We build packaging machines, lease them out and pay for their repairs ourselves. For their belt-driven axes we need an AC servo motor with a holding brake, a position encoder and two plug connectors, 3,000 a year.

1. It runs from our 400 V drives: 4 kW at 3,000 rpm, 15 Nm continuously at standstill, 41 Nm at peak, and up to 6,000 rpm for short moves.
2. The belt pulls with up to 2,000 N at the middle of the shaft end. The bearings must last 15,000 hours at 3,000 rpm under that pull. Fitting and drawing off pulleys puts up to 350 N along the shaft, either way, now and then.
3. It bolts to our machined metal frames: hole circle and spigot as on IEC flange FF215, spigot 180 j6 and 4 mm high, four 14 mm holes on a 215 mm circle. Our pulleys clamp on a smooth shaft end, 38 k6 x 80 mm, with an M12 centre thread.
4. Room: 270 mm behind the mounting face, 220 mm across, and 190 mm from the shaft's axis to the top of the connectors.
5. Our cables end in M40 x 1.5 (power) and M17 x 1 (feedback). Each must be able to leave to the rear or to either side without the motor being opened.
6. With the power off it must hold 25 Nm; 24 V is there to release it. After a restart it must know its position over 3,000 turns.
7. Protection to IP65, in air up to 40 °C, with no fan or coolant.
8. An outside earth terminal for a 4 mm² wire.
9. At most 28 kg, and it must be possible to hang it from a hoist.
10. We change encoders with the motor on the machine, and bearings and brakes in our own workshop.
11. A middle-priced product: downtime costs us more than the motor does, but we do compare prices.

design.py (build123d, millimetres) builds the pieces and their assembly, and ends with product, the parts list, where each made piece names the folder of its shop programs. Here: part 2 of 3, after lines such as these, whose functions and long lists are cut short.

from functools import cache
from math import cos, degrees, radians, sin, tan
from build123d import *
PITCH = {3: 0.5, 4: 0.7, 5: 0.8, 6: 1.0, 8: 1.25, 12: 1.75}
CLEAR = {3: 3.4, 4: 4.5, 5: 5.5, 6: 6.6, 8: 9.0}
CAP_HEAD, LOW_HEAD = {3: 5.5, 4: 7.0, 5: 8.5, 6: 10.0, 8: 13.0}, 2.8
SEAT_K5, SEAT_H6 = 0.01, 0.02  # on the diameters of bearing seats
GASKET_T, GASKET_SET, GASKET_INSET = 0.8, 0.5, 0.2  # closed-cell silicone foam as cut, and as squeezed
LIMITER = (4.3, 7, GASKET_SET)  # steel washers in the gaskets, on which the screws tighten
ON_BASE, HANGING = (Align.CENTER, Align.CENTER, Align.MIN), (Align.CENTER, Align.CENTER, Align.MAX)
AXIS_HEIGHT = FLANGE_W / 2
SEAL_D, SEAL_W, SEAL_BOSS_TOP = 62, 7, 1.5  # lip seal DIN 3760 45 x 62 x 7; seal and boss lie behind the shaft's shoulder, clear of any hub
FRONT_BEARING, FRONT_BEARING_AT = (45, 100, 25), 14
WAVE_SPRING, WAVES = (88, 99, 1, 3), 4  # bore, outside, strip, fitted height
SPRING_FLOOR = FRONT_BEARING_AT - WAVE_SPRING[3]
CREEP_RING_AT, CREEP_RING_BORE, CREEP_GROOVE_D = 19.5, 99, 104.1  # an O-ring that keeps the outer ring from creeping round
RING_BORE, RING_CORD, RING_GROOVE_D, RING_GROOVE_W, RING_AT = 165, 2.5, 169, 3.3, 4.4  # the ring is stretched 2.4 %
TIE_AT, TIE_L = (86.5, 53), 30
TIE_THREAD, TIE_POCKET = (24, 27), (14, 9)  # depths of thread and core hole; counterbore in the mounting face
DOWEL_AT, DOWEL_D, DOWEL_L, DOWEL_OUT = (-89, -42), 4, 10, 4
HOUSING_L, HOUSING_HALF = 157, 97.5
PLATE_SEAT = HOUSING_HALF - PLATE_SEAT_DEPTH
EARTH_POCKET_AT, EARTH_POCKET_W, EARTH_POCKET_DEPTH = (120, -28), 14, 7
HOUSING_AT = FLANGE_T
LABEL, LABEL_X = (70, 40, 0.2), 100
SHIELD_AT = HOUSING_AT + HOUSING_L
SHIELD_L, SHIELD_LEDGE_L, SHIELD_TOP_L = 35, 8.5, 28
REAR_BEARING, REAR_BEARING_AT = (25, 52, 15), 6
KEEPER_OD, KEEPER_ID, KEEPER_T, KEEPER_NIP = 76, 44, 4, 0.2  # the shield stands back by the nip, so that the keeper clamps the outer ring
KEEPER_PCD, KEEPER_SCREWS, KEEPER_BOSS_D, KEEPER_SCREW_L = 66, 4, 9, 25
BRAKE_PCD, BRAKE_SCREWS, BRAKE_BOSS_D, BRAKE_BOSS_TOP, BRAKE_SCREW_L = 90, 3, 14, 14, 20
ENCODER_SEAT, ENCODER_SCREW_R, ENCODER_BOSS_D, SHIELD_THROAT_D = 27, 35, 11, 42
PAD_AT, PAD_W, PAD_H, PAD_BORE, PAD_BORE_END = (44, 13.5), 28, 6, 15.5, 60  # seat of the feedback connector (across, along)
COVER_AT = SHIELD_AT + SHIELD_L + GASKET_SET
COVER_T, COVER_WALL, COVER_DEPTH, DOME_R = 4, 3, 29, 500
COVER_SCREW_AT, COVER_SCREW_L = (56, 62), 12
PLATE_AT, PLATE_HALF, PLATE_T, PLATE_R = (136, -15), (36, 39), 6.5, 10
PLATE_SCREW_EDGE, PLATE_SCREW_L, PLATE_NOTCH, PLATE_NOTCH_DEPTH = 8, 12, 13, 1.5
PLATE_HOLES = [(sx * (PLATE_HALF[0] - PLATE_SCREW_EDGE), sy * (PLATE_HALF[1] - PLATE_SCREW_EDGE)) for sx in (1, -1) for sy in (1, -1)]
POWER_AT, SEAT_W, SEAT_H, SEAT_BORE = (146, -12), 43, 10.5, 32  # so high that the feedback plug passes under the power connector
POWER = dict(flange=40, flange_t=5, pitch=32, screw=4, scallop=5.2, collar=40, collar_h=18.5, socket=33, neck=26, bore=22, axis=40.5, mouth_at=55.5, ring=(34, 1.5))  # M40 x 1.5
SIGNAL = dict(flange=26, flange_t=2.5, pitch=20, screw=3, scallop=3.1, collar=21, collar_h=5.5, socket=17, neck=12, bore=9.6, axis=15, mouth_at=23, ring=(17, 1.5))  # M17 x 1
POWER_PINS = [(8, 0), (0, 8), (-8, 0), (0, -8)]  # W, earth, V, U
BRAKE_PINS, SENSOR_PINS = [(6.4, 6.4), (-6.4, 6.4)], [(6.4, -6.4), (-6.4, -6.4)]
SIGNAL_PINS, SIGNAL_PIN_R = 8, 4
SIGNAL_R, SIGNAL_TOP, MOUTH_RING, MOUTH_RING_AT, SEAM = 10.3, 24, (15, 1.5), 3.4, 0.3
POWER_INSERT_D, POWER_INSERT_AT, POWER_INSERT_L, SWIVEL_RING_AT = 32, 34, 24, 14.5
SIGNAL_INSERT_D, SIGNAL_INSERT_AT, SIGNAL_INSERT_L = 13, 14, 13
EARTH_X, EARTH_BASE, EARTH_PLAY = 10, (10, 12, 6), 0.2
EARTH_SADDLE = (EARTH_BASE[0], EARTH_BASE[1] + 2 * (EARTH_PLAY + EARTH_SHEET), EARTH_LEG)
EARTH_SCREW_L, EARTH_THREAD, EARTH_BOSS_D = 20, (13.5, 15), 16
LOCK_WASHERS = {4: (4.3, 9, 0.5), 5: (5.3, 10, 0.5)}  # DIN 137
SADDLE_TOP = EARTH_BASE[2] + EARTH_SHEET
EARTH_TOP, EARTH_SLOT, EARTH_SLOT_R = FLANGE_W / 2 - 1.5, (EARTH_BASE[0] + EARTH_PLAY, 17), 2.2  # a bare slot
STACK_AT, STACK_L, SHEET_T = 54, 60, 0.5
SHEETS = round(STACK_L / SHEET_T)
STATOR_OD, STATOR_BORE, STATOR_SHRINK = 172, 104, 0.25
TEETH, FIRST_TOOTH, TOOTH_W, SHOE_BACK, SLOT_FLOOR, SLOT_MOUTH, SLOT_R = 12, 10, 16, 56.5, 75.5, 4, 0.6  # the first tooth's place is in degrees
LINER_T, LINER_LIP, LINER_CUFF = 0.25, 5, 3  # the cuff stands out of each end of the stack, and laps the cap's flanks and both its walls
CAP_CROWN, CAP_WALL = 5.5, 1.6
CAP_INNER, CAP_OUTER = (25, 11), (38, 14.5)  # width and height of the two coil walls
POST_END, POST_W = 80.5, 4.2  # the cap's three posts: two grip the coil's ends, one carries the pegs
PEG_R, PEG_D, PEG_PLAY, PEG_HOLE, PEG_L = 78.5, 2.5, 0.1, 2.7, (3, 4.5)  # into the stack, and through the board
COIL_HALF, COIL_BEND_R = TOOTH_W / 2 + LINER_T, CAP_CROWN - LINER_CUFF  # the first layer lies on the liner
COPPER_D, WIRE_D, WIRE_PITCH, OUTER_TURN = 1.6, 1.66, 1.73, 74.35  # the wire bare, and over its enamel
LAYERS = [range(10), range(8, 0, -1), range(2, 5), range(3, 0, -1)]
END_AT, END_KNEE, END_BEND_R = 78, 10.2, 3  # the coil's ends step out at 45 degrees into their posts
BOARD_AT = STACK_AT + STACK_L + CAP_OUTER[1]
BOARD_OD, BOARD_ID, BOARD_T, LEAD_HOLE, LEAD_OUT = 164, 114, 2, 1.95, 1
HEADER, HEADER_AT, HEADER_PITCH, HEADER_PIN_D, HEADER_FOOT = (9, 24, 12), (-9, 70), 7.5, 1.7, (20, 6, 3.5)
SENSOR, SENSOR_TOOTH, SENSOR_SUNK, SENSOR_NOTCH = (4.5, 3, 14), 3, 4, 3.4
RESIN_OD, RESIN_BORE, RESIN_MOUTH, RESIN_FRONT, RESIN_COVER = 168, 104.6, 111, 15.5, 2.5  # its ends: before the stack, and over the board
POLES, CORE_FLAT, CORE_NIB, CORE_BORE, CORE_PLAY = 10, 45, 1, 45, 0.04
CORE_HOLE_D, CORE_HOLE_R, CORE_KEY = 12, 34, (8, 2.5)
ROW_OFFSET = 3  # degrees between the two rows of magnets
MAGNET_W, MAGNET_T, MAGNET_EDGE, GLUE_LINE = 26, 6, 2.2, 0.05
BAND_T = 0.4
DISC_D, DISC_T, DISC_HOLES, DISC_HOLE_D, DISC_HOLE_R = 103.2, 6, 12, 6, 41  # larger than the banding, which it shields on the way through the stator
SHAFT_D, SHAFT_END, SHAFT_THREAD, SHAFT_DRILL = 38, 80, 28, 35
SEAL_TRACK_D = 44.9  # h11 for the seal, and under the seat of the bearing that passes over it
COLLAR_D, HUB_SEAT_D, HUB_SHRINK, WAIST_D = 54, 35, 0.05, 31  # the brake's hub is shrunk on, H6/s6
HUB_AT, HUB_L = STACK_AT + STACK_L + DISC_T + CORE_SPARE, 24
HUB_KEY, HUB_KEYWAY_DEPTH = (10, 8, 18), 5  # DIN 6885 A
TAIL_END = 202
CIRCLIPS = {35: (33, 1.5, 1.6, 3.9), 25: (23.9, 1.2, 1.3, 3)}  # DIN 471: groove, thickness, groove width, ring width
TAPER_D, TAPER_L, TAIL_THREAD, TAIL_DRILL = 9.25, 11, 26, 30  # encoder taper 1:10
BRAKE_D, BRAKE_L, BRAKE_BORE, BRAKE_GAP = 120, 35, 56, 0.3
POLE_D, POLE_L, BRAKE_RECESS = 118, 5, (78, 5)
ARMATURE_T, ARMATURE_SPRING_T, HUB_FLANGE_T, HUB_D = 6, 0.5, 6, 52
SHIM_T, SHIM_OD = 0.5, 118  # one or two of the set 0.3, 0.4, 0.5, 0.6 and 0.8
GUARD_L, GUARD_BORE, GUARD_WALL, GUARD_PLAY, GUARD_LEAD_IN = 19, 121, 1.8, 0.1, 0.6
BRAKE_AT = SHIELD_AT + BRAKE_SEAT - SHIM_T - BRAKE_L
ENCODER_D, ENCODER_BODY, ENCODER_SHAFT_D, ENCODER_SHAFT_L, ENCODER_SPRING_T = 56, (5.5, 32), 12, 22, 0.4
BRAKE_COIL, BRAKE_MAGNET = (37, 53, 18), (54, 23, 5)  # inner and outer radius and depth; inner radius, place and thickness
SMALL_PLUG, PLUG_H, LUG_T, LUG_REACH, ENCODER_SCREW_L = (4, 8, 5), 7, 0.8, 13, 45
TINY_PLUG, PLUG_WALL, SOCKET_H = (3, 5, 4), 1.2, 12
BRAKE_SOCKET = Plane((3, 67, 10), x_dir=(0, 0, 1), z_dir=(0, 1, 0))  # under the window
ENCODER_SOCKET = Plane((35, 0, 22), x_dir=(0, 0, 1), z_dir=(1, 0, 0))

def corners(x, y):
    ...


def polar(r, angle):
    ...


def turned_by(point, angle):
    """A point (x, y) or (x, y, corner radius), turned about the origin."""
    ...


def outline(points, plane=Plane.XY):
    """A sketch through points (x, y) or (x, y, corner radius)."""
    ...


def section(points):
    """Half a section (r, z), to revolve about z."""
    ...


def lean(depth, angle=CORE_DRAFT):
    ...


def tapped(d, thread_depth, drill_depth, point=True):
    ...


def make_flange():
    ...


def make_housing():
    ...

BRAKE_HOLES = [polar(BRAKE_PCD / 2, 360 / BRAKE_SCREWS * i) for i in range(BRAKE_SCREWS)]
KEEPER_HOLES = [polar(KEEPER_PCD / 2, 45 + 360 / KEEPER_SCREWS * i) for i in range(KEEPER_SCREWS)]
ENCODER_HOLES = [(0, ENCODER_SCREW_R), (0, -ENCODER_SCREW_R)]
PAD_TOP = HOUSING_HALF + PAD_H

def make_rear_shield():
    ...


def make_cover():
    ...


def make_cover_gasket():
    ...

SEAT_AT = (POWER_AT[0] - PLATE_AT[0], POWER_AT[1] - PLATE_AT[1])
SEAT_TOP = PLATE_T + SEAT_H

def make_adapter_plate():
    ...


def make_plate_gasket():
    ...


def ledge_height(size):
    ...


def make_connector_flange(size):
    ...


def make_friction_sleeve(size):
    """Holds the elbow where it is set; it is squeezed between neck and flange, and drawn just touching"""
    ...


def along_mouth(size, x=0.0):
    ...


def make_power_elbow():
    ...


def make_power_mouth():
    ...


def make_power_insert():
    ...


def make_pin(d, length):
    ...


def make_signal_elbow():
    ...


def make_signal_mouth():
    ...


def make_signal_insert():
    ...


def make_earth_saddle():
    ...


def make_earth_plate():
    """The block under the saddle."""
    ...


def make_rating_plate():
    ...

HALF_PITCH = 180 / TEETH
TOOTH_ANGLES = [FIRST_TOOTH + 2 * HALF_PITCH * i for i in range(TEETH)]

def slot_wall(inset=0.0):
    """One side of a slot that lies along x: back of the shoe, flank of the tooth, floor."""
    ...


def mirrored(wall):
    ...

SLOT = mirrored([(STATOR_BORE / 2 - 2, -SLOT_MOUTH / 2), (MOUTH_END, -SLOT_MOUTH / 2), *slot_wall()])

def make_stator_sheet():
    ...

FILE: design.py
def liner_face(inset):
    return mirrored([turned_by((SHOE_BACK + inset, TOOTH_W / 2 + LINER_LIP), -HALF_PITCH), *slot_wall(inset)])


LINER_L = STACK_L + 2 * LINER_CUFF


def make_slot_liner():
    with BuildPart() as part:
        extrude(outline(liner_face(0) + liner_face(LINER_T)[::-1]), LINER_L)
    return part.part


TURNS = [(OUTER_TURN - place * WIRE_PITCH, layer) for layer, places in enumerate(LAYERS) for place in places]
COIL_ENDS = [(END_AT, side * (COIL_HALF + WIRE_PITCH * (layer + 0.5))) for side, (_, layer) in ((1, TURNS[0]), (-1, TURNS[-1]))]
LEAD_TOP = CAP_OUTER[1] + BOARD_T + LEAD_OUT


def cap_walls():
    """Plan and height of the cap's two walls, and of the outer one's posts."""
    with BuildSketch() as inner:
        with Locations((SHOE_BACK - CAP_WALL / 2, 0)):
            Rectangle(CAP_WALL, CAP_INNER[0])
    with BuildSketch() as outer:
        with Locations((SLOT_FLOOR + CAP_WALL / 2, 0)):
            Rectangle(CAP_WALL, CAP_OUTER[0])
        with Locations(*[((SLOT_FLOOR + POST_END) / 2, y) for y in (0, *(y for _, y in COIL_ENDS))]):
            Rectangle(POST_END - SLOT_FLOOR, POST_W)
    return (inner.sketch, CAP_INNER[1]), (outer.sketch, CAP_OUTER[1])


def make_coil_cap():
    """Sits on the end of a tooth (z = 0), between the cuffs of two liners."""
    span, middle, half, radius = SLOT_FLOOR - SHOE_BACK, (SLOT_FLOOR + SHOE_BACK) / 2, TOOTH_W / 2, COIL_BEND_R - LINER_T
    peg, low, high = PEG_D / 2, -PEG_L[0], CAP_OUTER[1] + PEG_L[1]
    with BuildPart() as part:
        extrude(outline([(-half, 0), (half, 0), (half - 0.05, CAP_CROWN, radius), (0.05 - half, CAP_CROWN, radius)], Plane.YZ.offset(middle)), span / 2 + 0.5, both=True)
        for plan, height in cap_walls():
            extrude(plan, height, taper=0.7)
        with BuildSketch():
            with Locations((middle, 0)):
                RectangleRounded(span - 1, TOOTH_W - 2 * CAP_WALL, 1)
        extrude(amount=CAP_CROWN - CAP_WALL, taper=10, mode=Mode.SUBTRACT)
        with BuildSketch(Plane.XY.offset(CAP_CROWN)):  # slots for the coil's ends
            with Locations(*[(x + WIRE_D / 2, y) for x, y in COIL_ENDS]):
                Rectangle(END_AT - SLOT_FLOOR + WIRE_D, WIRE_D, align=(Align.MAX, Align.CENTER))
        extrude(amount=CAP_OUTER[1], taper=-0.5, mode=Mode.SUBTRACT)
        pegs = [(0, low), (peg - 0.4, low), (peg, low + 0.8), (peg, high - 1.5), (peg - 0.7, high), (0, high)]
        revolve(Pos(PEG_R, 0) * section(pegs), Axis((PEG_R, 0, 0), (0, 0, 1)))
    return part.part


def coil_corners():
    """The wire's centre line as (point, bend radius); z = 0 is the middle of the stack. It moves along the tooth at the rear head, and climbs a layer at the front one."""
    def corner(x, layer, side, end, climb=0):
        lift = WIRE_PITCH * (layer + 0.5)
        return Vector(x, side * (COIL_HALF + lift), end * (STACK_L / 2 + CAP_CROWN + lift + climb * WIRE_PITCH)), COIL_BEND_R + lift

    def tail(turn):
        knee = STACK_L / 2 + END_KNEE
        return [(Vector(turn.X, turn.Y, knee - END_AT + turn.X), END_BEND_R), (Vector(END_AT, turn.Y, knee), END_BEND_R), (Vector(END_AT, turn.Y, STACK_L / 2 + LEAD_TOP), 0)]

    way = []
    for (x, layer), (_, following) in zip(TURNS, TURNS[1:] + TURNS[-1:]):
        way += [corner(x, layer, 1, 1), corner(x, layer, 1, -1, following - layer), corner(x, following, -1, -1), corner(x, following, -1, 1)]
    return [*tail(way[0][0])[::-1], *way[1:-1], *tail(way[-1][0])]


def make_coil():
    way = coil_corners()
    with BuildPart() as part:
        with BuildLine() as wire:
            here = way[0][0]
            for (before, _), (point, radius), (after, _) in zip(way, way[1:], way[2:]):
                inward, outward = (point - before).normalized(), (after - point).normalized()
                reach = radius * tan(radians(inward.get_angle(outward)) / 2)
                Line(here, point - inward * reach)
                here = point + outward * reach
                TangentArc(point - inward * reach, here, tangent=inward)
            Line(here, way[-1][0])
        with BuildSketch(Plane(way[0][0], z_dir=(0, 0, -1))):
            Circle(WIRE_D / 2)
        sweep(path=wire.wire())
    return part.part


HEADER_PINS = [(HEADER_AT[0] + i * HEADER_PITCH, HEADER_AT[1]) for i in (1, 0, -1)]
# The sensor lies in the slot, on the three turns of its coil's top layer; its leads run straight to a socket on the board
SENSOR_ON_TOOTH = (OUTER_TURN - LAYERS[-1][1] * WIRE_PITCH, COIL_HALF + WIRE_PITCH * (len(LAYERS) - 0.5) + (WIRE_D + SENSOR[1]) / 2)
SENSOR_AT, SENSOR_FOOT = turned_by(SENSOR_ON_TOOTH, TOOTH_ANGLES[SENSOR_TOOTH]), (6, 6, HEADER_FOOT[2])
SENSOR_NOTCH_END = tuple(Vector(SENSOR_AT).normalized() * (BOARD_OD / 2 + SENSOR_NOTCH))[:2]


def make_connection_board():
    with BuildPart() as part:
        with BuildSketch():
            Circle(BOARD_OD / 2)
            Circle(BOARD_ID / 2, mode=Mode.SUBTRACT)
            with PolarLocations(0, TEETH, FIRST_TOOTH):
                with Locations(*COIL_ENDS):
                    Circle(LEAD_HOLE / 2, mode=Mode.SUBTRACT)
                with Locations((PEG_R, 0)):
                    Circle(PEG_HOLE / 2, mode=Mode.SUBTRACT)
            with Locations(*HEADER_PINS):
                Circle(LEAD_HOLE / 2, mode=Mode.SUBTRACT)
            SlotArc(Edge.make_line(SENSOR_AT, SENSOR_NOTCH_END), SENSOR_NOTCH, mode=Mode.SUBTRACT)  # open, so that the sensor's leads are laid in from the side
        extrude(amount=BOARD_T)
    return part.part


def tooth_room():
    """What one tooth's caps and coil take out of the resin; z = 0 is the stack's front."""
    with BuildPart() as room:
        for layer, places in enumerate(LAYERS):
            depth, reach = WIRE_PITCH * (layer + 1), [*places, LAYERS[layer - 1][-1]]
            x0, x1 = (OUTER_TURN - (max(reach) + 0.5) * WIRE_PITCH, OUTER_TURN - (min(reach) - 0.5) * WIRE_PITCH) if layer else (SHOE_BACK - 0.5, SLOT_FLOOR + 0.5)
            with BuildSketch(Plane.YZ.offset(x0)):
                with Locations((0, STACK_L / 2)):
                    RectangleRounded(2 * (COIL_HALF + depth), STACK_L + 2 * (CAP_CROWN + depth), COIL_BEND_R + depth)
            extrude(amount=x1 - x0)
        for end in (Rot(180, 0, 0), Pos(0, 0, STACK_L)):
            for plan, height in cap_walls():
                extrude(end * plan, height)
            with Locations(end * Pos(PEG_R, 0)):
                Cylinder(PEG_D / 2, CAP_OUTER[1] + PEG_L[1] + 1, align=ON_BASE)
        for (x, _), (_, y) in zip((TURNS[0], TURNS[-1]), COIL_ENDS):
            with Locations(((x + END_AT) / 2, y, STACK_L + 1)):
                Box(END_AT - x + 2, 2, END_KNEE, align=ON_BASE)
            with Locations((END_AT, y, STACK_L + END_KNEE)):
                Cylinder(WIRE_D / 2 + 0.1, LEAD_TOP - END_KNEE, align=ON_BASE)
    return room.part


def make_stator_resin():
    """Cast under vacuum round a mandrel. It shuts the slots, parts the phases, leads the heat to the iron and covers the board's joints.
    It also fills the gaps between the turns, which are drawn empty"""
    bore, rim, mouth, board = RESIN_BORE / 2, RESIN_OD / 2, RESIN_MOUTH / 2, BOARD_AT - STACK_AT
    back = board + BOARD_T + RESIN_COVER
    with BuildPart() as part:
        revolve(section([(bore + 1, -RESIN_FRONT), (rim - 1, -RESIN_FRONT), (rim, 1 - RESIN_FRONT), (rim, back - 1.5), (rim - 1, back), (mouth, back), (bore, STACK_L + 8), (bore, 1 - RESIN_FRONT)]), Axis.Z)
        with BuildSketch():
            Circle(STATOR_OD / 2)
            with PolarLocations(0, TEETH, FIRST_TOOTH + HALF_PITCH):
                add(outline(SLOT), mode=Mode.SUBTRACT)
        extrude(amount=STACK_L, mode=Mode.SUBTRACT)
        with BuildSketch(Plane.XY.offset(-LINER_CUFF)):
            with PolarLocations(0, TEETH, FIRST_TOOTH + HALF_PITCH):
                add(outline(liner_face(-0.1) + liner_face(LINER_T)[::-1]))
        extrude(amount=LINER_L, mode=Mode.SUBTRACT)
        with PolarLocations(0, TEETH, FIRST_TOOTH):
            add(tooth_room(), mode=Mode.SUBTRACT)
        with Locations((0, 0, board)):
            add(make_ring(BOARD_ID, BOARD_OD, BOARD_T), mode=Mode.SUBTRACT)
        for at, foot in ((HEADER_AT, HEADER_FOOT), (SENSOR_AT, SENSOR_FOOT)):
            with Locations((*at, board + BOARD_T)):
                Box(*foot, align=ON_BASE, mode=Mode.SUBTRACT)
        with Locations(*[(*p, board - 0.5) for p in HEADER_PINS]):
            Cylinder(HEADER_PIN_D / 2, 1, align=ON_BASE, mode=Mode.SUBTRACT)
        with Locations(Location((*SENSOR_AT, STACK_L - SENSOR_SUNK), TOOTH_ANGLES[SENSOR_TOOTH])):
            Box(SENSOR[0], SENSOR[1], SENSOR[2], align=HANGING, mode=Mode.SUBTRACT)
            Box(3.2, 1.6, SENSOR_SUNK + CAP_OUTER[1] + 1, align=ON_BASE, mode=Mode.SUBTRACT)  # its leads
    return part.part


def plug_nose(width, length, play=0.0):
    """The section of a plug; its cut corner keys it."""
    x, y = width / 2 - play, length / 2 - play
    return outline([(-x, -y), (x, -y), (x, y - 1.2), (x - 1.2, y), (-x, y)])


def plug_body(nose):
    """Width and length of the plug's body and of its socket."""
    return nose[0] + 2 * PLUG_WALL, nose[1] + 2 * PLUG_WALL


PHASE_PLUG = (HEADER[0] - 2 * PLUG_WALL, HEADER[1] - 2 * PLUG_WALL, HEADER[2] - 3)


def board_mouth(nose):
    """The mouth of a socket that stands on the board (z = 0) and opens upward, to the window."""
    return Plane((0, (nose[2] + 3) / 2, HEADER_FOOT[2] + HEADER[0] / 2), x_dir=(0, 0, 1), z_dir=(0, 1, 0)).location


def make_board_socket(nose, foot, pins=()):
    with BuildPart() as part:
        Box(*foot[:2], foot[2] + HEADER[0] / 2, align=ON_BASE)
        with Locations(board_mouth(nose)):
            Box(*plug_body(nose), nose[2] + 3, align=HANGING)
        extrude(board_mouth(nose) * plug_nose(*nose[:2]), -nose[2], mode=Mode.SUBTRACT)
        for x in pins:
            with Locations((x, 0)):
                Cylinder(HEADER_PIN_D / 2, BOARD_T + 0.5, align=HANGING)
    return part.part


def make_plug(nose):
    """nose: width, length and depth of the socket's hollow; z = 0 is the socket's mouth."""
    with BuildPart() as part:
        Box(*plug_body(nose), PLUG_H, align=ON_BASE)
        extrude(plug_nose(*nose[:2], 0.02), -nose[2] + 0.2)
    return part.part


def make_sensor():
    with BuildPart() as part:
        Box(*SENSOR, align=HANGING)
    return part.part


# ---------------------------------------------------------------- Rotor
NIB_Y = MAGNET_W / 2 + 0.1
CORE_OUTLINE = [turned_by(p, 360 / POLES * i) for i in range(POLES) for p in ((CORE_FLAT + CORE_NIB, -NIB_Y), (CORE_FLAT, -NIB_Y), (CORE_FLAT, NIB_Y), (CORE_FLAT + CORE_NIB, NIB_Y))]
ROTOR_R = CORE_FLAT + MAGNET_T


def make_rotor_sheet():
    """Its key stands half the offset beside a pole, so the same sheet, turned over, makes the second row."""
    width, depth = CORE_KEY[0] - 0.05, CORE_KEY[1]
    with BuildPart() as part:
        with BuildSketch():
            add(outline(CORE_OUTLINE))
            Circle((CORE_BORE + CORE_PLAY) / 2, mode=Mode.SUBTRACT)
            with PolarLocations(CORE_BORE / 2, 1, ROW_OFFSET / 2):
                RectangleRounded(2 * depth, width, 0.5)
            with PolarLocations(CORE_HOLE_R, POLES):
                Circle(CORE_HOLE_D / 2, mode=Mode.SUBTRACT)
        extrude(amount=SHEET_T)
    return part.part


def make_magnet():
    half, top = MAGNET_W / 2, MAGNET_T - GLUE_LINE
    with BuildPart() as part:
        with BuildSketch():
            with BuildLine():
                Polyline((MAGNET_EDGE, half), (0, half), (0, -half), (MAGNET_EDGE, -half))
                ThreePointArc((MAGNET_EDGE, -half), (top, 0), (MAGNET_EDGE, half))
            make_face()
        extrude(amount=STACK_L / 2 - 2 * GLUE_LINE)
    return part.part


DISC_BORE_CONTOUR = [((CORE_BORE + CORE_PLAY) / 2 + 0.5, 0), ((CORE_BORE + CORE_PLAY) / 2, 0.5), ((CORE_BORE + CORE_PLAY) / 2, DISC_T)]


def make_balancing_disc():
    """Its holes take the balancing putty."""
    with BuildPart() as part:
        revolve(section([*DISC_BORE_CONTOUR, (DISC_D / 2, DISC_T), (DISC_D / 2, 0)]), Axis.Z)
        with PolarLocations(DISC_HOLE_R, DISC_HOLES):
            Hole(DISC_HOLE_D / 2)
    return part.part


REAR_BEARING_X = SHIELD_AT + REAR_BEARING_AT
COLLAR_AT, CORE_SEAT_AT = FRONT_BEARING_AT + FRONT_BEARING[2], STACK_AT - DISC_T
TRACK_END, WAIST_AT = FRONT_BEARING_AT - 2, HUB_AT + HUB_L + 6
GROOVES = [(35, HUB_AT + HUB_L), (25, REAR_BEARING_X + REAR_BEARING[2])]  # seat, start
SEATS = [(SHAFT_D + SEAT_K5, -SHAFT_END, 0), (SEAL_TRACK_D, 0, TRACK_END), (FRONT_BEARING[0] + SEAT_K5, TRACK_END, COLLAR_AT), (CORE_BORE, CORE_SEAT_AT, HUB_AT),
         (HUB_SEAT_D + HUB_SHRINK, HUB_AT, WAIST_AT), (REAR_BEARING[0] + SEAT_K5, REAR_BEARING_X, TAIL_END)]  # ground: diameter, from, to
CORE_KEYWAY = (CORE_SEAT_AT + 1, CORE_KEY[1] + 0.3)  # start, depth
HUB_KEYWAY_AT = HUB_AT + HUB_L / 2
CENTRE_CONTOUR = [(8, -SHAFT_END), (6, 2 / tan(radians(30)) - SHAFT_END)]
TAPER_CONTOUR = [(TAPER_D / 2, TAIL_END), (TAPER_D / 2 - TAPER_L / 20 - 0.05, TAIL_END - TAPER_L - 1), (2.5, TAIL_END - TAPER_L - 1)]


def shaft_contour(stock=0.0):
    """(r, z) from the drive end to the tail, with grinding stock on the seats."""
    end, track, front, core, hub, rear = [d / 2 + stock for d, _, _ in SEATS]
    collar, waist = COLLAR_D / 2, WAIST_D / 2
    edge, lead = 0.4 + stock, 3 * (0.4 + stock)  # chamfers, across and along
    return [(end - 1 - stock, -SHAFT_END), (end, 1 + stock - SHAFT_END), (end, 0), (track - edge, 0), (track, lead), (track, TRACK_END), (front, TRACK_END + 1),
            (front, COLLAR_AT), (collar - 0.5, COLLAR_AT), (collar, COLLAR_AT + 0.5),
            (collar, CORE_SEAT_AT), (core, CORE_SEAT_AT), (core, HUB_AT - edge), (core - edge, HUB_AT), (hub, HUB_AT), (hub, WAIST_AT - lead), (hub - edge, WAIST_AT), (waist, WAIST_AT),
            (waist, REAR_BEARING_X), (rear, REAR_BEARING_X), (rear, TAIL_END - lead), (rear - edge, TAIL_END)]


def make_shaft():
    with BuildPart() as part:
        revolve(section([(0, -SHAFT_END), *shaft_contour(), (0, TAIL_END)]), Axis.Z)
        for seat, start in GROOVES:
            groove, _, width, _ = CIRCLIPS[seat]
            revolve(section([(groove / 2, start), (seat, start), (seat, start + width), (groove / 2, start + width)]), Axis.Z, mode=Mode.SUBTRACT)
        with BuildSketch(Plane.ZX.offset(CORE_BORE / 2 - CORE_KEYWAY[1])):
            with Locations(((CORE_KEYWAY[0] + HUB_AT + CORE_KEY[0]) / 2, 0)):
                SlotOverall(HUB_AT + CORE_KEY[0] - CORE_KEYWAY[0], CORE_KEY[0])
        extrude(amount=5, mode=Mode.SUBTRACT)
        with BuildSketch(Plane.ZX.offset(HUB_SEAT_D / 2 - HUB_KEYWAY_DEPTH)):
            with Locations((HUB_KEYWAY_AT, 0)):
                SlotOverall(HUB_KEY[2], HUB_KEY[0])
        extrude(amount=6, mode=Mode.SUBTRACT)
        revolve(section([(0, -SHAFT_END), *CENTRE_CONTOUR, (0, CENTRE_CONTOUR[-1][1])]), Axis.Z, mode=Mode.SUBTRACT)
        with Locations(Location((0, 0, -SHAFT_END), (180, 0, 0))):
            add(tapped(12, SHAFT_THREAD, SHAFT_DRILL), mode=Mode.SUBTRACT)
        revolve(section([(0, TAIL_END), *TAPER_CONTOUR, (0, TAPER_CONTOUR[-1][1])]), Axis.Z, mode=Mode.SUBTRACT)
        with Locations((0, 0, TAIL_END)):
            add(tapped(5, TAIL_THREAD, TAIL_DRILL), mode=Mode.SUBTRACT)
    return part.part


def make_bearing_keeper():
    with BuildPart() as part:
        with BuildSketch():
            Circle(KEEPER_OD / 2)
            Circle(KEEPER_ID / 2, mode=Mode.SUBTRACT)
            with Locations(*KEEPER_HOLES):
                Circle(4 / 2, mode=Mode.SUBTRACT)
        extrude(amount=KEEPER_T)
    return part.part


# ---------------------------------------------------------------- Bearings and seal (bought)
def make_inner_ring(bore, outside, width):
    span = outside - bore
    with BuildPart() as part:
        revolve(section([(bore / 2, 0, 0.6), (bore / 2 + 0.16 * span, 0), (bore / 2 + 0.16 * span, width), (bore / 2, width, 0.6)]), Axis.Z)
        with Locations((0, 0, width / 2)):
            with PolarLocations((bore + outside) / 4, 9, 10):
                Sphere(0.14 * span)
    return part.part


def make_outer_ring(bore, outside, width):
    """With both seals."""
    span, r = outside - bore, outside / 2
    land, lip = r - 0.16 * span, bore / 2 + 0.16 * span + 0.04
    side = [(land, 0), (land, 0.6), (lip, 0.6), (lip, 2), (land, 2)]
    with BuildPart() as part:
        revolve(section([(r, 0, 0.6), *side, *[(x, width - z) for x, z in side[::-1]], (r, width, 0.6)]), Axis.Z)
        with Locations((0, 0, width / 2)):
            Torus((bore + outside) / 4, 0.14 * span + 0.05, mode=Mode.SUBTRACT)
    return part.part


def make_shaft_seal():
    """Its open side and sealing lip face outward (z = 0); grease lies between that lip and the dust lip at its back."""
    r, lip, back = SEAL_D / 2, SEAL_TRACK_D / 2 - 0.2, SEAL_W
    with BuildPart() as part:
        revolve(section([(r, 0), (r, back - 0.6), (r - 0.5, back), (lip + 0.1, back), (lip + 0.1, back - 0.4), (lip + 1.4, back - 1.4), (lip + 1.2, 4.4), (lip, 2),
                         (lip + 1, 0.8), (lip + 3.2, 0.8), (lip + 3, back - 1.8), (r - 2, back - 1.8), (r - 2, 0)]), Axis.Z)
    return part.part


def make_wave_spring():
    """Free, it is 1.8 higher than its room; it is drawn 0.2 higher"""
    bore, outside, strip, height = WAVE_SPRING
    steps, rise = 8, (height + 0.2 - strip) / 2
    with BuildPart() as wave:
        for i in range(steps + 1):
            with BuildSketch(Plane.XZ.rotated((0, 0, 360 / WAVES * i / steps))):
                with Locations(((bore + outside) / 4, height / 2 + rise * cos(radians(360 * i / steps)))):
                    Rectangle((outside - bore) / 2, strip)
        loft(ruled=True)
    with BuildPart() as part:
        with PolarLocations(0, WAVES):
            add(wave.part)
    return part.part


def make_circlip(seat):
    groove, thickness, _, width = CIRCLIPS[seat]
    with BuildPart() as part:
        with BuildSketch():
            with Locations((-width / 4, 0)):
                Circle(groove / 2 + 0.75 * width)
            with Locations((groove / 2 + 2, 0)):
                RectangleRounded(7, 12, 2)
            Circle(groove / 2, mode=Mode.SUBTRACT)
            with Locations((groove / 2, 0)):
                Rectangle(16, 2, mode=Mode.SUBTRACT)
            with Locations((groove / 2 + 2.8, 3.4), (groove / 2 + 2.8, -3.4)):
                Circle(1, mode=Mode.SUBTRACT)
        extrude(amount=thickness)
    return part.part


def make_key():
    with BuildPart() as part:
        with BuildSketch():
            SlotOverall(HUB_KEY[2], HUB_KEY[0])
        extrude(amount=HUB_KEY[1])
    return part.part


def make_dowel():
    with BuildPart() as part:
        Cylinder(DOWEL_D / 2, DOWEL_L, align=ON_BASE)
        chamfer(part.edges().filter_by(GeomType.CIRCLE), 0.4)
    return part.part


# ---------------------------------------------------------------- Brake and encoder (bought)
ARMATURE_AT = BRAKE_AT - BRAKE_GAP - ARMATURE_T


def make_brake_body():
    r, bore, recess, floor = BRAKE_D / 2, BRAKE_BORE / 2, BRAKE_RECESS[0] / 2, BRAKE_L - BRAKE_RECESS[1]
    (c0, c1, c_depth), (m0, m_at, m_t) = BRAKE_COIL, BRAKE_MAGNET
    with BuildPart() as part:
        revolve(section([(bore, 0), (c0, 0), (c0, c_depth), (c1, c_depth), (c1, 0), (POLE_D / 2, 0), (POLE_D / 2, POLE_L), (r, POLE_L), (r, m_at), (m0, m_at), (m0, m_at + m_t), (r, m_at + m_t),
                         (r, BRAKE_L - 0.6), (r - 0.6, BRAKE_L), (recess, BRAKE_L), (recess, floor), (bore, floor)]), Axis.Z)
        with Locations(*[(x, y, BRAKE_L) for x, y in BRAKE_HOLES]):
            add(tapped(6, 14, 15, point=False), mode=Mode.SUBTRACT)
        with Locations(BRAKE_SOCKET):
            Box(*plug_body(SMALL_PLUG), SOCKET_H, align=HANGING)
        extrude(BRAKE_SOCKET.location * plug_nose(*SMALL_PLUG[:2]), -SMALL_PLUG[2], mode=Mode.SUBTRACT)
    return part.part


def make_brake_shim():
    with BuildPart() as part:
        with BuildSketch():
            Circle(SHIM_OD / 2)
            Circle(BRAKE_RECESS[0] / 2, mode=Mode.SUBTRACT)
            with Locations(*BRAKE_HOLES):
                Circle(CLEAR[6] / 2, mode=Mode.SUBTRACT)
        extrude(amount=SHIM_T)
    return part.part


GUARD_R = GUARD_BORE / 2 + GUARD_WALL


def make_brake_guard():
    """Sits on the brake's pole and reaches to the stator's resin (z = 0), so that no lead in the room around it can touch what turns."""
    seat, step, slope = (POLE_D + GUARD_PLAY) / 2, GUARD_L - POLE_L, lean(GUARD_L, 0.6)
    with BuildPart() as part:
        revolve(section([(GUARD_BORE / 2, 0), (GUARD_R, 0), (GUARD_R - slope, step), (GUARD_R - 1.2, GUARD_L), (seat + 0.4, GUARD_L), (seat, GUARD_L - GUARD_LEAD_IN), (seat + 0.05, step + 1.5),
                         (GUARD_BORE / 2 - slope, step)]), Axis.Z)
    return part.part


def make_brake_hub():
    flange = ARMATURE_AT - ARMATURE_SPRING_T - HUB_AT
    bore, sleeve = HUB_SEAT_D / 2, HUB_D / 2
    with BuildPart() as part:
        revolve(section([(bore + 0.8, 0), (sleeve, 0), (sleeve, flange - HUB_FLANGE_T, 2), (BRAKE_D / 2 - 5, flange - HUB_FLANGE_T), (BRAKE_D / 2 - 5, flange), (sleeve, flange),
                         (sleeve, HUB_L), (bore, HUB_L), (bore, 0.8)]), Axis.Z)
        with Locations((0, HUB_SEAT_D / 2, 0)):
            Box(HUB_KEY[0], 2 * (HUB_KEY[1] - HUB_KEYWAY_DEPTH + 0.3), HUB_L, align=ON_BASE, mode=Mode.SUBTRACT)
    return part.part


def make_encoder_case():
    front, back = ENCODER_BODY
    r, bore = ENCODER_D / 2, ENCODER_SHAFT_D / 2 + 0.03
    with BuildPart() as part:
        revolve(section([(bore, front), (r, front), (r, back, 2), (bore, back)]), Axis.Z)
        with Locations(ENCODER_SOCKET):
            Box(*plug_body(SMALL_PLUG), SOCKET_H, align=HANGING)
        extrude(ENCODER_SOCKET.location * plug_nose(*SMALL_PLUG[:2]), -SMALL_PLUG[2], mode=Mode.SUBTRACT)
    return part.part


def make_encoder_shaft():
    r, bore = ENCODER_SHAFT_D / 2, 2.65
    with BuildPart() as part:
        revolve(section([(bore, -TAPER_L), (TAPER_D / 2 - TAPER_L / 20, -TAPER_L), (TAPER_D / 2 + 0.1, 2), (r, 2), (r, ENCODER_SHAFT_L), (bore, ENCODER_SHAFT_L)]), Axis.Z)
    return part.part


def make_torque_spring():
    foot, top, t = SHIELD_AT + ENCODER_SEAT - TAIL_END, ENCODER_BODY[0], ENCODER_SPRING_T
    knee, tip = ENCODER_D / 2, ENCODER_SCREW_R + 4
    half = [(knee, top), (knee + 3, foot + t), (tip, foot + t), (tip, foot), (knee + 2.8, foot), (knee - 0.2, top - t)]
    with BuildPart() as part:
        extrude(outline(half + [(-y, z) for y, z in half[::-1]], Plane.YZ), 5, both=True)
        with BuildSketch(Plane.XY.offset(top - t)):
            Circle(knee - 4)
        extrude(amount=t)
        Hole(ENCODER_SHAFT_D / 2 + 4)
        with Locations(*ENCODER_HOLES):
            Hole(CLEAR[3] / 2)
    return part.part


def make_ring_lug():
    with BuildPart() as part:
        with BuildSketch():
            Circle(4)
            with Locations((5, 0)):
                Rectangle(6, 4)
            Circle(4.3 / 2, mode=Mode.SUBTRACT)
        extrude(amount=LUG_T)
        with BuildSketch(Plane.YZ.offset(7)):
            with Locations((0, 2.3)):
                Circle(2.2)
        extrude(amount=LUG_REACH - 7)
    return part.part

# ---------------------------------------------------------------- Standard parts
def make_cap_screw(d, length, head_h=None):
    """ISO 4762, or with a low head DIN 7984."""
    r, h, tip = CAP_HEAD[d] / 2, head_h or d, min(0.12 * d, 0.6)
    key = {3: 2.5, 4: 3, 5: 4, 6: 5, 8: 6}[d] - 0.5 * bool(head_h)
    with BuildPart() as part:
        revolve(section([(0, -length), (d / 2 - tip, -length), (d / 2, tip - length), (d / 2, 0), (r, 0), (r, h - 0.1 * d), (r - 0.09 * d, h), (0, h)]), Axis.Z)
        with BuildSketch(Plane.XY.offset(h)):
            RegularPolygon(key / 2, 6, major_radius=False)
        extrude(amount=-0.55 * h, mode=Mode.SUBTRACT)
    return part.part


def make_button_screw(d, length):
    """ISO 7380."""
    r, h, tip = 0.95 * d, 0.55 * d, 0.12 * d
    with BuildPart() as part:
        with BuildSketch(Plane.XZ):
            with BuildLine():
                Polyline((0.39 * d, h), (0, h), (0, -length), (d / 2 - tip, -length), (d / 2, tip - length), (d / 2, 0), (r, 0), (r, 0.15 * h))
                RadiusArc((r, 0.15 * h), (0.39 * d, h), -d)
            make_face()
        revolve(axis=Axis.Z)
        with BuildSketch(Plane.XY.offset(h)):
            RegularPolygon({3: 2, 4: 2.5}[d] / 2, 6, major_radius=False)
        extrude(amount=-0.6 * h, mode=Mode.SUBTRACT)
    return part.part


def make_o_ring(bore, cord):
    with BuildPart() as part:
        Torus((bore + cord) / 2, cord / 2)
    return part.part


def make_ring(bore, outside, thickness):
    with BuildPart() as part:
        with BuildSketch():
            Circle(outside / 2)
            Circle(bore / 2, mode=Mode.SUBTRACT)
        extrude(amount=thickness)
    return part.part


# ---------------------------------------------------------------- Assembly
def station(x):
    """The place of a piece on the motor's axis, x behind the mounting face."""
    return Plane((x, 0, AXIS_HEIGHT), x_dir=(0, 1, 0), z_dir=(1, 0, 0)).location


def copies(name, count):
    return [f"{name}-{i + 1}" for i in range(count)]


def female(d, place, depth):
    return {"male": False, "d": d, "pitch": PITCH[d], "from": list(place.position), "to": list((place * Pos(0, 0, -depth)).position)}


def male(d, length):
    return {"male": True, "d": d, "pitch": PITCH[d], "from": [0, 0, 0], "to": [0, 0, -length]}


if __name__ == "__main__":
    over = Rot(180, 0, 0)
    top = AXIS_HEIGHT + HOUSING_HALF
    housing, shield, cover, stack, brake, encoder = map(station, (HOUSING_AT, SHIELD_AT, COVER_AT, STACK_AT, BRAKE_AT, TAIL_END))
    teeth = [stack * Rot(0, 0, angle) for angle in TOOTH_ANGLES]
    header, sensor_socket = (station(BOARD_AT + BOARD_T) * Pos(*at) for at in (HEADER_AT, SENSOR_AT))
    sensor = stack * Location((*SENSOR_AT, STACK_L - SENSOR_SUNK), TOOTH_ANGLES[SENSOR_TOOTH])
    rows = [stack * Rot(0, 0, 90 - ROW_OFFSET / 2), stack * Pos(0, 0, STACK_L) * Rot(0, 0, 90 + ROW_OFFSET / 2) * over]
    plate = Pos(*PLATE_AT, AXIS_HEIGHT + PLATE_SEAT + GASKET_SET)
    power = plate * Pos(*SEAT_AT, SEAT_TOP)
    signal = Pos(SHIELD_AT + PAD_AT[1], PAD_AT[0], AXIS_HEIGHT + PAD_TOP)
    power_insert, signal_insert = power * along_mouth(POWER, POWER_INSERT_AT).location, signal * along_mouth(SIGNAL, SIGNAL_INSERT_AT).location
    earth = Pos(EARTH_X, 0, AXIS_HEIGHT + EARTH_TOP)
    lug_way = Vector(POWER_AT) - Vector(EARTH_POCKET_AT)
    lug = Plane((*EARTH_POCKET_AT, top - EARTH_POCKET_DEPTH), x_dir=lug_way).location
    phase_plug, sensor_plug = header * board_mouth(PHASE_PLUG), sensor_socket * board_mouth(TINY_PLUG)
    brake_plug, encoder_plug = brake * BRAKE_SOCKET.location, encoder * ENCODER_SOCKET.location
    squeeze = (GASKET_T + GASKET_SET) / 2

    stator_sheet, liner, cap, coil = make_stator_sheet(), make_slot_liner(), make_coil_cap(), make_coil()
    rotor_sheet, magnet, disc = make_rotor_sheet(), make_magnet(), make_balancing_disc()
    housing_ring, dowel, limiter = make_o_ring(RING_GROOVE_D, RING_CORD), make_dowel(), make_ring(*LIMITER)
    tie_screw, keeper_screw, brake_screw = make_cap_screw(8, TIE_L), make_cap_screw(4, KEEPER_SCREW_L), make_cap_screw(6, BRAKE_SCREW_L)
    cover_screw, plate_screw, spring_screw = make_cap_screw(4, COVER_SCREW_L, LOW_HEAD), make_cap_screw(4, PLATE_SCREW_L, LOW_HEAD), make_cap_screw(3, 6)
    power_screw, signal_screw = make_button_screw(4, 12), make_button_screw(3, 8)
    power_pin, small_pin, signal_pin = make_pin(3.6, 38), make_pin(2, 38), make_pin(1, 22)
    small_plug = make_plug(SMALL_PLUG)

    assembly = Compound(children=[
        station(0) * make_flange(),  # Flange-1
        housing * make_housing(),  # Housing-1
        shield * make_rear_shield(),  # Rear shield-1
        cover * make_cover(),  # Encoder cover-1
        station(COVER_AT - squeeze) * make_cover_gasket(),  # Cover gasket-1
        plate * make_adapter_plate(),  # Adapter plate-1
        plate * Pos(0, 0, -squeeze) * make_plate_gasket(),  # Plate gasket-1
        *[place * Pos(*p, -GASKET_SET) * limiter for place, holes in ((cover, corners(*COVER_SCREW_AT)), (plate, PLATE_HOLES)) for p in holes],  # Gasket limiter
        *[station(x) * housing_ring for x in (HOUSING_AT + RING_AT, SHIELD_AT - RING_AT)],  # Housing O-ring
        *[station(x) * Pos(*DOWEL_AT) * dowel for x in (HOUSING_AT - DOWEL_OUT, SHIELD_AT + DOWEL_OUT - DOWEL_L)],  # Dowel
        *[seat * Pos(*p) * tie_screw for seat in (station(SHIELD_AT + SHIELD_LEDGE_L), station(TIE_POCKET[1]) * over) for p in corners(*TIE_AT)],  # Tie screw
        *[cover * Pos(*p, COVER_T) * cover_screw for p in corners(*COVER_SCREW_AT)],  # Cover screw
        *[plate * Pos(*p, PLATE_T - PLATE_NOTCH_DEPTH) * plate_screw for p in PLATE_HOLES],  # Plate screw
        earth * make_earth_plate(),  # Earth plate-1
        earth * Pos(0, 0, SADDLE_TOP - EARTH_SADDLE[2]) * make_earth_saddle(),  # Earth saddle-1
        earth * Pos(0, 0, SADDLE_TOP) * make_ring(*LOCK_WASHERS[5]),  # Outer lock washer-1
        earth * Pos(0, 0, SADDLE_TOP + LOCK_WASHERS[5][2]) * make_cap_screw(5, EARTH_SCREW_L),  # Outer earth screw-1
        lug * make_ring_lug(),  # Earth lug-1
        lug * Pos(0, 0, LUG_T) * make_ring(*LOCK_WASHERS[4]),  # Lock washer-1
        lug * Pos(0, 0, LUG_T + LOCK_WASHERS[4][2]) * make_cap_screw(4, 6),  # Inner earth screw-1
        Pos(LABEL_X, HOUSING_HALF, AXIS_HEIGHT) * Rot(-90, 0, 0) * make_rating_plate(),  # Rating plate-1
        *[teeth[0] * Pos(0, 0, SHEET_T * i) * stator_sheet for i in range(SHEETS)],  # Stator sheet
        *[tooth * Pos(0, 0, -LINER_CUFF) * Rot(0, 0, HALF_PITCH) * liner for tooth in teeth],  # Slot liner
        *[tooth * end * cap for end in (over, Pos(0, 0, STACK_L)) for tooth in teeth],  # Coil cap
        *[tooth * Pos(0, 0, STACK_L / 2) * coil for tooth in teeth],  # Coil
        sensor * make_sensor(),  # Temperature sensor-1
        station(BOARD_AT) * make_connection_board(),  # Connection board-1
        header * make_board_socket(PHASE_PLUG, HEADER_FOOT, [x - HEADER_AT[0] for x, _ in HEADER_PINS]),  # Phase socket-1
        sensor_socket * make_board_socket(TINY_PLUG, SENSOR_FOOT),  # Sensor socket-1
        stack * make_stator_resin(),  # Stator resin-1
        phase_plug * make_plug(PHASE_PLUG),  # Phase plug-1
        sensor_plug * make_plug(TINY_PLUG),  # Sensor plug-1
        station(0) * make_shaft(),  # Shaft-1
        *[row * Pos(0, 0, SHEET_T * i) * rotor_sheet for row, order in zip(rows, (1, -1)) for i in range(SHEETS // 2)[::order]],  # Rotor sheet
        *[row * Rot(0, 0, 360 / POLES * i) * Pos(CORE_FLAT + GLUE_LINE, 0, GLUE_LINE) * magnet for row in rows for i in range(POLES)],  # Magnet
        stack * make_ring(2 * ROTOR_R, 2 * (ROTOR_R + BAND_T), STACK_L),  # Magnet banding-1
        *[station(x) * disc for x in (CORE_SEAT_AT, STACK_AT + STACK_L)],  # Balancing disc
        station(FRONT_BEARING_AT) * make_inner_ring(*FRONT_BEARING),  # Front inner ring-1
        station(FRONT_BEARING_AT) * make_outer_ring(*FRONT_BEARING),  # Front outer ring-1
        station(SPRING_FLOOR) * make_wave_spring(),  # Wave spring-1
        station(CREEP_RING_AT) * make_o_ring(CREEP_RING_BORE, RING_CORD),  # Bearing O-ring-1
        station(SEAL_BOSS_TOP) * make_shaft_seal(),  # Shaft seal-1
        station(REAR_BEARING_X) * make_inner_ring(*REAR_BEARING),  # Rear inner ring-1
        station(REAR_BEARING_X) * make_outer_ring(*REAR_BEARING),  # Rear outer ring-1
        station(REAR_BEARING_X + REAR_BEARING[2]) * make_circlip(25),  # Rear circlip-1
        station(REAR_BEARING_X - KEEPER_T) * make_bearing_keeper(),  # Bearing keeper-1
        *[shield * Pos(*p, ENCODER_SEAT) * keeper_screw for p in KEEPER_HOLES],  # Keeper screw
        Pos(HUB_KEYWAY_AT, 0, AXIS_HEIGHT + HUB_SEAT_D / 2 - HUB_KEYWAY_DEPTH) * make_key(),  # Key-1
        station(HUB_AT) * make_brake_hub(),  # Brake hub-1
        station(ARMATURE_AT - ARMATURE_SPRING_T) * make_ring(HUB_D + 16, BRAKE_D - 12, ARMATURE_SPRING_T),  # Armature spring-1
        station(ARMATURE_AT) * make_ring(BRAKE_BORE, POLE_D, ARMATURE_T),  # Brake armature-1
        station(HUB_AT + HUB_L) * make_circlip(35),  # Hub circlip-1
        brake * Pos(0, 0, BRAKE_L) * make_brake_shim(),  # Brake shim-1
        brake * make_brake_body(),  # Brake body-1
        brake * Pos(0, 0, 1) * make_ring(2 * BRAKE_COIL[0], 2 * BRAKE_COIL[1], BRAKE_COIL[2] - 1),  # Brake coil-1
        brake * Pos(0, 0, BRAKE_MAGNET[1]) * make_ring(2 * BRAKE_MAGNET[0], BRAKE_D, BRAKE_MAGNET[2]),  # Brake magnet-1
        brake * Pos(0, 0, POLE_L - GUARD_L) * make_brake_guard(),  # Brake guard-1
        brake_plug * small_plug,  # Brake plug-1
        *[shield * Pos(*p, BRAKE_BOSS_TOP) * brake_screw for p in BRAKE_HOLES],  # Brake screw
        encoder * make_encoder_case(),  # Encoder case-1
        encoder * make_encoder_shaft(),  # Encoder shaft-1
        encoder * make_torque_spring(),  # Encoder torque spring-1
        encoder * Pos(0, 0, ENCODER_SHAFT_L) * make_cap_screw(5, ENCODER_SCREW_L),  # Encoder screw-1
        *[shield * Pos(*p, ENCODER_SEAT + ENCODER_SPRING_T) * spring_screw for p in ENCODER_HOLES],  # Spring screw
        encoder_plug * small_plug,  # Encoder plug-1
        power * make_connector_flange(POWER),  # Power flange-1
        power * make_power_elbow(),  # Power elbow-1
        power * along_mouth(POWER, POWER["mouth_at"]).location * make_power_mouth(),  # Power mouth-1
        power_insert * make_power_insert(),  # Power insert-1
        *[power_insert * Pos(*p, -2) * power_pin for p in POWER_PINS],  # Power pin
        *[power_insert * Pos(*p, -2) * small_pin for p in BRAKE_PINS],  # Brake pin
        *[power_insert * Pos(*p, -2) * small_pin for p in SENSOR_PINS],  # Sensor pin
        power * Pos(0, 0, ledge_height(POWER)) * make_friction_sleeve(POWER),  # Power friction sleeve-1
        power * Pos(0, 0, SWIVEL_RING_AT) * make_o_ring(30.6, 1.5),  # Swivel O-ring-1
        power * Pos(0, 0, 0.39 * POWER["ring"][1]) * make_o_ring(*POWER["ring"]),  # Power O-ring-1
        *[power * Pos(*p, POWER["flange_t"]) * power_screw for p in corners(POWER["pitch"] / 2, POWER["pitch"] / 2)],  # Power screw
        signal * make_connector_flange(SIGNAL),  # Signal flange-1
        signal * make_signal_elbow(),  # Signal elbow-1
        signal * along_mouth(SIGNAL, SIGNAL["mouth_at"]).location * make_signal_mouth(),  # Signal mouth-1
        signal * along_mouth(SIGNAL, SIGNAL["mouth_at"] + MOUTH_RING_AT).location * make_o_ring(*MOUTH_RING),  # Mouth O-ring-1
        signal_insert * make_signal_insert(),  # Signal insert-1
        *[signal_insert * Pos(*polar(SIGNAL_PIN_R, 360 / SIGNAL_PINS * i), -1) * signal_pin for i in range(SIGNAL_PINS)],  # Signal pin
        signal * Pos(0, 0, ledge_height(SIGNAL)) * make_friction_sleeve(SIGNAL),  # Signal friction sleeve-1
        signal * Pos(0, 0, 0.39 * SIGNAL["ring"][1]) * make_o_ring(*SIGNAL["ring"]),  # Signal O-ring-1
        *[signal * Pos(*p, SIGNAL["flange_t"]) * signal_screw for p in corners(SIGNAL["pitch"] / 2, SIGNAL["pitch"] / 2)],  # Signal screw
    ])

    BLACK, REAR, FRONT, UP = "#24242b paint", [1, 0, 0], [-1, 0, 0], [0, 0, 1]
    POWER_UNIT, SIGNAL_UNIT = "M40 turnable angle power connector, 4 + 4 pins, 630 V 70 A, IP67", "M17 turnable angle signal connector, 8 pins, IP67"
    BRAKE_UNIT, ARMATURE_UNIT = "permanent-magnet holding brake 33 Nm, 24 V 24 W, magnet body", "armature with flat spring and hub for a 33 Nm holding brake"
    ENCODER_UNIT = "multiturn absolute encoder 56, 20 bit x 4096 turns, 12 V 1 W, taper shaft"
    stator_sheets, rotor_sheets = copies("Stator sheet", SHEETS), copies("Rotor sheet", SHEETS)
    liners, caps, coils, magnets = copies("Slot liner", TEETH), copies("Coil cap", 2 * TEETH), copies("Coil", TEETH), copies("Magnet", 2 * POLES)
    limiters, tie_screws = copies("Gasket limiter", 8), copies("Tie screw", 8)
    armature = ["Brake hub-1", "Armature spring-1", "Brake armature-1"]
    power_fixed, signal_fixed = ["Power flange-1", "Power friction sleeve-1", "Power O-ring-1"], ["Signal flange-1", "Signal friction sleeve-1", "Signal O-ring-1"]
    power_head = ["Power elbow-1", "Power mouth-1", "Power insert-1", "Swivel O-ring-1", *copies("Power pin", len(POWER_PINS)), *copies("Brake pin", len(BRAKE_PINS)),
                  *copies("Sensor pin", len(SENSOR_PINS))]
    signal_head = ["Signal elbow-1", "Signal mouth-1", "Mouth O-ring-1", "Signal insert-1", *copies("Signal pin", SIGNAL_PINS)]

    def spot(body, place, point, way):
        """A point of a cable, with its direction, given in the coordinates of a place."""
        at = (place * Pos(*point)).position
        return [body, list(at), list(((place * Pos(*point) * Pos(*way)).position - at).normalized())]

    def from_pin(pin, bend=10):
        """From a pin of the power connector round the elbow and down its neck, where the bundle makes a quarter turn."""
        across, up = (0.75 * v for v in pin)
        height = POWER["axis"] + pin[1]
        return [spot("power elbow", power_insert, (*pin, -2), (0, 0, -1)), spot("power elbow", power, (bend - up, across, height), (-1, 0, 0)),
                spot("power elbow", power, (-up, across, height - bend), (0, 0, -1)), spot("frame", power, (across, up, -SEAT_H), (0, 0, -1))]

    def in_window(x, y, height, way):
        return [spot("frame", Pos(0, 0, AXIS_HEIGHT), (x, y, height), way)]

    def service_loop(r, first, last, out, back):
        """Spare length, folded between brake and bore: round from one angle to another at x = out, and home at x = back."""
        sense, reach = (1 if last > first else -1), abs(back - out) / 2
        legs = [spot("frame", station(x) * Rot(0, 0, angle), (r, 0, 0), (0, way * sense, 0)) for x, angle, way in ((out, first, 1), (out, last, 1), (back, last, -1))]
        fold = spot("frame", station((out + back) / 2) * Rot(0, 0, last + sense * degrees(reach / r)), (r, 0, 0), (0, 0, back - out))
        return [*legs[:2], fold, legs[2]]

    def phase_lead(pin, lane):
        """lane: 0 for the lead that folds outermost."""
        out, back, across = 145 + 3.5 * lane, 178 - 3.5 * lane, HEADER_PITCH * (1 - lane)
        return [*from_pin(pin), *in_window(out - 1, -23 - 3 * (lane == 1), 86, (0.1, -0.6, -0.8)), *service_loop(77, 124, 140, out, back),
                spot("frame", station(back) * Rot(0, 0, 104 + 6 * lane), (77, 0, 0), (0, -1, 0)), spot("frame", phase_plug, (HEADER[0] / 2, across, PLUG_H / 2), (-1, 0, 0))]

    def earth_lead():
        """The longest, so that it is the last to part."""
        return [*from_pin(POWER_PINS[1]), *in_window(150, 3, 90, (0.35, 0.65, -0.7)), *service_loop(79, 72, 20, 157, 137.5), spot("frame", station(137.5) * Rot(0, 0, 70), (77, 0, 0), (0, 1, 0)),
                *in_window(138.5, -2, 89, (0, -0.85, 0.5)), spot("frame", lug, (LUG_REACH, 0, 2.3), (-1, 0, 0))]

    def brake_lead(pin, side):
        return [*from_pin(pin), *in_window(145 + 2.5 * side, 2, 87, (0, 0.6, -0.8)), *service_loop(70.5, 70, 45, 142.5 + 1.2 * side, BRAKE_AT + BRAKE_SOCKET.origin.Z - 1.2 * side),
                spot("frame", brake_plug, (-1.2 * side, plug_body(SMALL_PLUG)[1] / 2, PLUG_H / 2), (0, -1, 0))]

    def sensor_lead(pin, side):
        return [*from_pin(pin), *in_window(POWER_AT[0] + 4.8 * side, -28, 90, (0, -0.5, -0.85)), *service_loop(81, 122, 145, 145 + 0.8 * side, 135 - 0.8 * side),
                spot("frame", sensor_plug, (-0.8 * side, -plug_body(TINY_PLUG)[1] / 2, PLUG_H / 2), (0, 1, 0.4))]

    product = {
        "name": "AC servo motor, frame 196, with holding brake and multiturn encoder",
        "yearly": 3000,
        "pieces": {
            "Flange": {"folder": "flange", "material": "aluminium A356", "finish": BLACK},
            "Housing": {"folder": "housing", "material": "aluminium 6063-T6", "finish": BLACK},
            "Rear shield": {"folder": "rear_shield", "material": "aluminium A356", "finish": BLACK},
            "Encoder cover": {"folder": "encoder_cover", "material": "aluminium A380", "finish": BLACK},
            "Adapter plate": {"folder": "adapter_plate", "material": "aluminium A380", "finish": BLACK},
            "Cover gasket": {"folder": "cover_gasket", "material": "foam", "finish": "black rubber"},
            "Plate gasket": {"folder": "plate_gasket", "material": "foam", "finish": "black rubber"},
            "Earth plate": {"folder": "earth_plate", "material": "mild steel S235", "finish": "blackened steel"},
            "Earth saddle": {"folder": "earth_saddle", "material": "steel DC01", "finish": "blackened steel"},
            "Rating plate": {"folder": "rating_plate", "material": "PET", "finish": "dark grey plastic"},
            # Non-oriented strip to EN 10106, supplied with its insulating and bonding varnish
            "Stator sheet": {"folder": "stator_sheet", "material": "electrical steel M400-50A", "finish": "steel"},
            "Rotor sheet": {"folder": "rotor_sheet", "material": "electrical steel M400-50A", "finish": "steel"},
            "Slot liner": {"folder": "slot_liner", "material": "PET", "finish": "white plastic"},
            "Coil cap": {"folder": "coil_cap", "material": "PA6-GF30 V0", "finish": "#e6d9b8 plastic"},
            "Coil": {"folder": "coil", "material": "copper", "finish": "copper", "flexible": True},
            "Connection board": {"folder": "connection_board", "material": "FR4"},
            "Shaft": {"folder": "shaft", "material": "steel C45", "finish": "polished steel"},
            "Balancing disc": {"folder": "balancing_disc", "material": "stainless steel 304", "finish": "stainless steel"},
            "Bearing keeper": {"folder": "bearing_keeper", "material": "mild steel S235", "finish": "zinc steel"},
            "Brake shim": {"folder": "brake_shim", "material": "stainless steel 304", "finish": "stainless steel"},
            "Brake guard": {"folder": "brake_guard", "material": "PA6-GF30 V0", "finish": "black plastic"},
            "Magnet": {"bought": "NdFeB loaf magnet N38UH 26 x 6 x 30", "material": "steel", "finish": "nickel", "grams": 28},
            "Magnet banding": {"bought": "glass-fibre banding tape, resin-impregnated", "material": "fabric", "finish": "#d8cf9c plastic", "grams": 14},
            "Stator resin": {"bought": "filled epoxy potting compound, class F, 1 W/mK", "material": "resin", "finish": "#5a3a22 plastic", "grams": 690},
            "Temperature sensor": {"bought": "Pt1000 winding temperature sensor, sensor and leads double-sleeved: reinforced insulation, tested at 4 kV", "finish": "white plastic", "grams": 1},
            "Sensor socket": {"bought": "keyed crimp socket, 2 pins, 5 V 1 A, reinforced insulation", "finish": "white plastic", "grams": 1},
            "Phase socket": {"bought": "keyed board header, 3 pins 7.5, 600 V 30 A, 60 A peak", "finish": "white plastic", "grams": 5},
            "Phase plug": {"bought": "keyed crimp plug, 3 pins 7.5, 600 V 30 A, 60 A peak", "finish": "white plastic", "grams": 6},
            "Brake plug": {"bought": "keyed crimp plug, 2 pins, 24 V 5 A", "finish": "white plastic", "grams": 1},
            "Encoder plug": {"bought": "keyed crimp plug, 8 pins, 12 V 1 A", "finish": "white plastic", "grams": 1},
            "Sensor plug": {"bought": "keyed crimp plug, 2 pins, 5 V 1 A, reinforced insulation", "finish": "white plastic"},
            "Earth lug": {"bought": "ring terminal M4, 2.5 mm2", "material": "copper", "finish": "tin", "grams": 1},
            "Front inner ring": {"bought": "ball bearing 6309-2RZ C3, 45 x 100 x 25", "finish": "steel", "grams": 370},
            "Front outer ring": {"bought": "ball bearing 6309-2RZ C3, 45 x 100 x 25", "finish": "steel", "grams": 460},
            "Rear inner ring": {"bought": "ball bearing 6205-2RZ C3, 25 x 52 x 15", "finish": "steel", "grams": 40},
            "Rear outer ring": {"bought": "ball bearing 6205-2RZ C3, 25 x 52 x 15", "finish": "steel", "grams": 90},
            "Hub circlip": {"bought": "circlip DIN 471 35 x 1.5", "material": "spring steel", "finish": "blackened steel", "flexible": True},
            "Rear circlip": {"bought": "circlip DIN 471 25 x 1.2", "material": "spring steel", "finish": "blackened steel", "flexible": True},
            "Wave spring": {"bought": "wave spring washer 88 x 99 x 1 for a 100 bearing, free height 4.8, 300 N at 3", "material": "spring steel", "finish": "blackened steel", "flexible": True},
            "Shaft seal": {"bought": "radial shaft seal DIN 3760 AS 45 x 62 x 7 FKM, greased between its lips", "material": "rubber FKM", "finish": "#4a3226 rubber", "grams": 18},
            "Housing O-ring": {"bought": f"O-ring ISO 3601 {RING_BORE} x {RING_CORD}", "material": "rubber FKM", "finish": "black rubber"},  # drawn as it is stretched
            "Bearing O-ring": {"bought": f"ORING {CREEP_RING_BORE}x{RING_CORD}", "material": "rubber FKM"},
            "Gasket limiter": {"bought": "shim washer 4.3 x 7 x 0.5", "material": "stainless steel 304", "finish": "stainless steel"},
            "Lock washer": {"bought": "DIN137 M4", "finish": "blackened steel"},
            "Outer lock washer": {"bought": "DIN137 M5", "finish": "blackened steel"},
            "Key": {"bought": "parallel key DIN 6885 A 10 x 8 x 18", "material": "steel C45", "finish": "steel"},
            "Dowel": {"bought": f"ISO2338 {DOWEL_D}x{DOWEL_L}"},
            "Tie screw": {"bought": f"ISO4762 M8x{TIE_L}", "finish": "blackened steel"},
            "Cover screw": {"bought": f"low-head cap screw DIN 7984 M4x{COVER_SCREW_L}", "material": "steel", "finish": "blackened steel", "threads": [male(4, COVER_SCREW_L)]},
            "Keeper screw": {"bought": f"ISO4762 M4x{KEEPER_SCREW_L}"},
            "Brake screw": {"bought": f"ISO4762 M6x{BRAKE_SCREW_L}"},
            "Encoder screw": {"bought": f"ISO4762 M5x{ENCODER_SCREW_L}"},
            "Spring screw": {"bought": "ISO4762 M3x6"},
            "Inner earth screw": {"bought": "ISO4762 M4x6"},
            "Plate screw": {"bought": f"low-head cap screw DIN 7984 M4x{PLATE_SCREW_L}", "material": "steel", "finish": "blackened steel", "threads": [male(4, PLATE_SCREW_L)]},
            "Outer earth screw": {"bought": f"ISO4762 M5x{EARTH_SCREW_L}", "finish": "blackened steel"},
            "Power screw": {"bought": "ISO7380 M4x12", "finish": "blackened steel"},
            "Signal screw": {"bought": "ISO7380 M3x8", "finish": "blackened steel"},
            "Brake body": {"bought": BRAKE_UNIT, "finish": "zinc steel", "grams": 1590, "threads": [female(6, Pos(*p, BRAKE_L), 14) for p in BRAKE_HOLES]},
            "Brake coil": {"bought": BRAKE_UNIT, "finish": "copper", "grams": 450},
            "Brake magnet": {"bought": BRAKE_UNIT, "finish": "dark grey plastic", "grams": 80},
            "Brake hub": {"bought": ARMATURE_UNIT, "finish": "steel", "grams": 560},
            "Armature spring": {"bought": ARMATURE_UNIT, "finish": "blackened steel", "grams": 20},
            "Brake armature": {"bought": ARMATURE_UNIT, "finish": "zinc steel", "grams": 400},
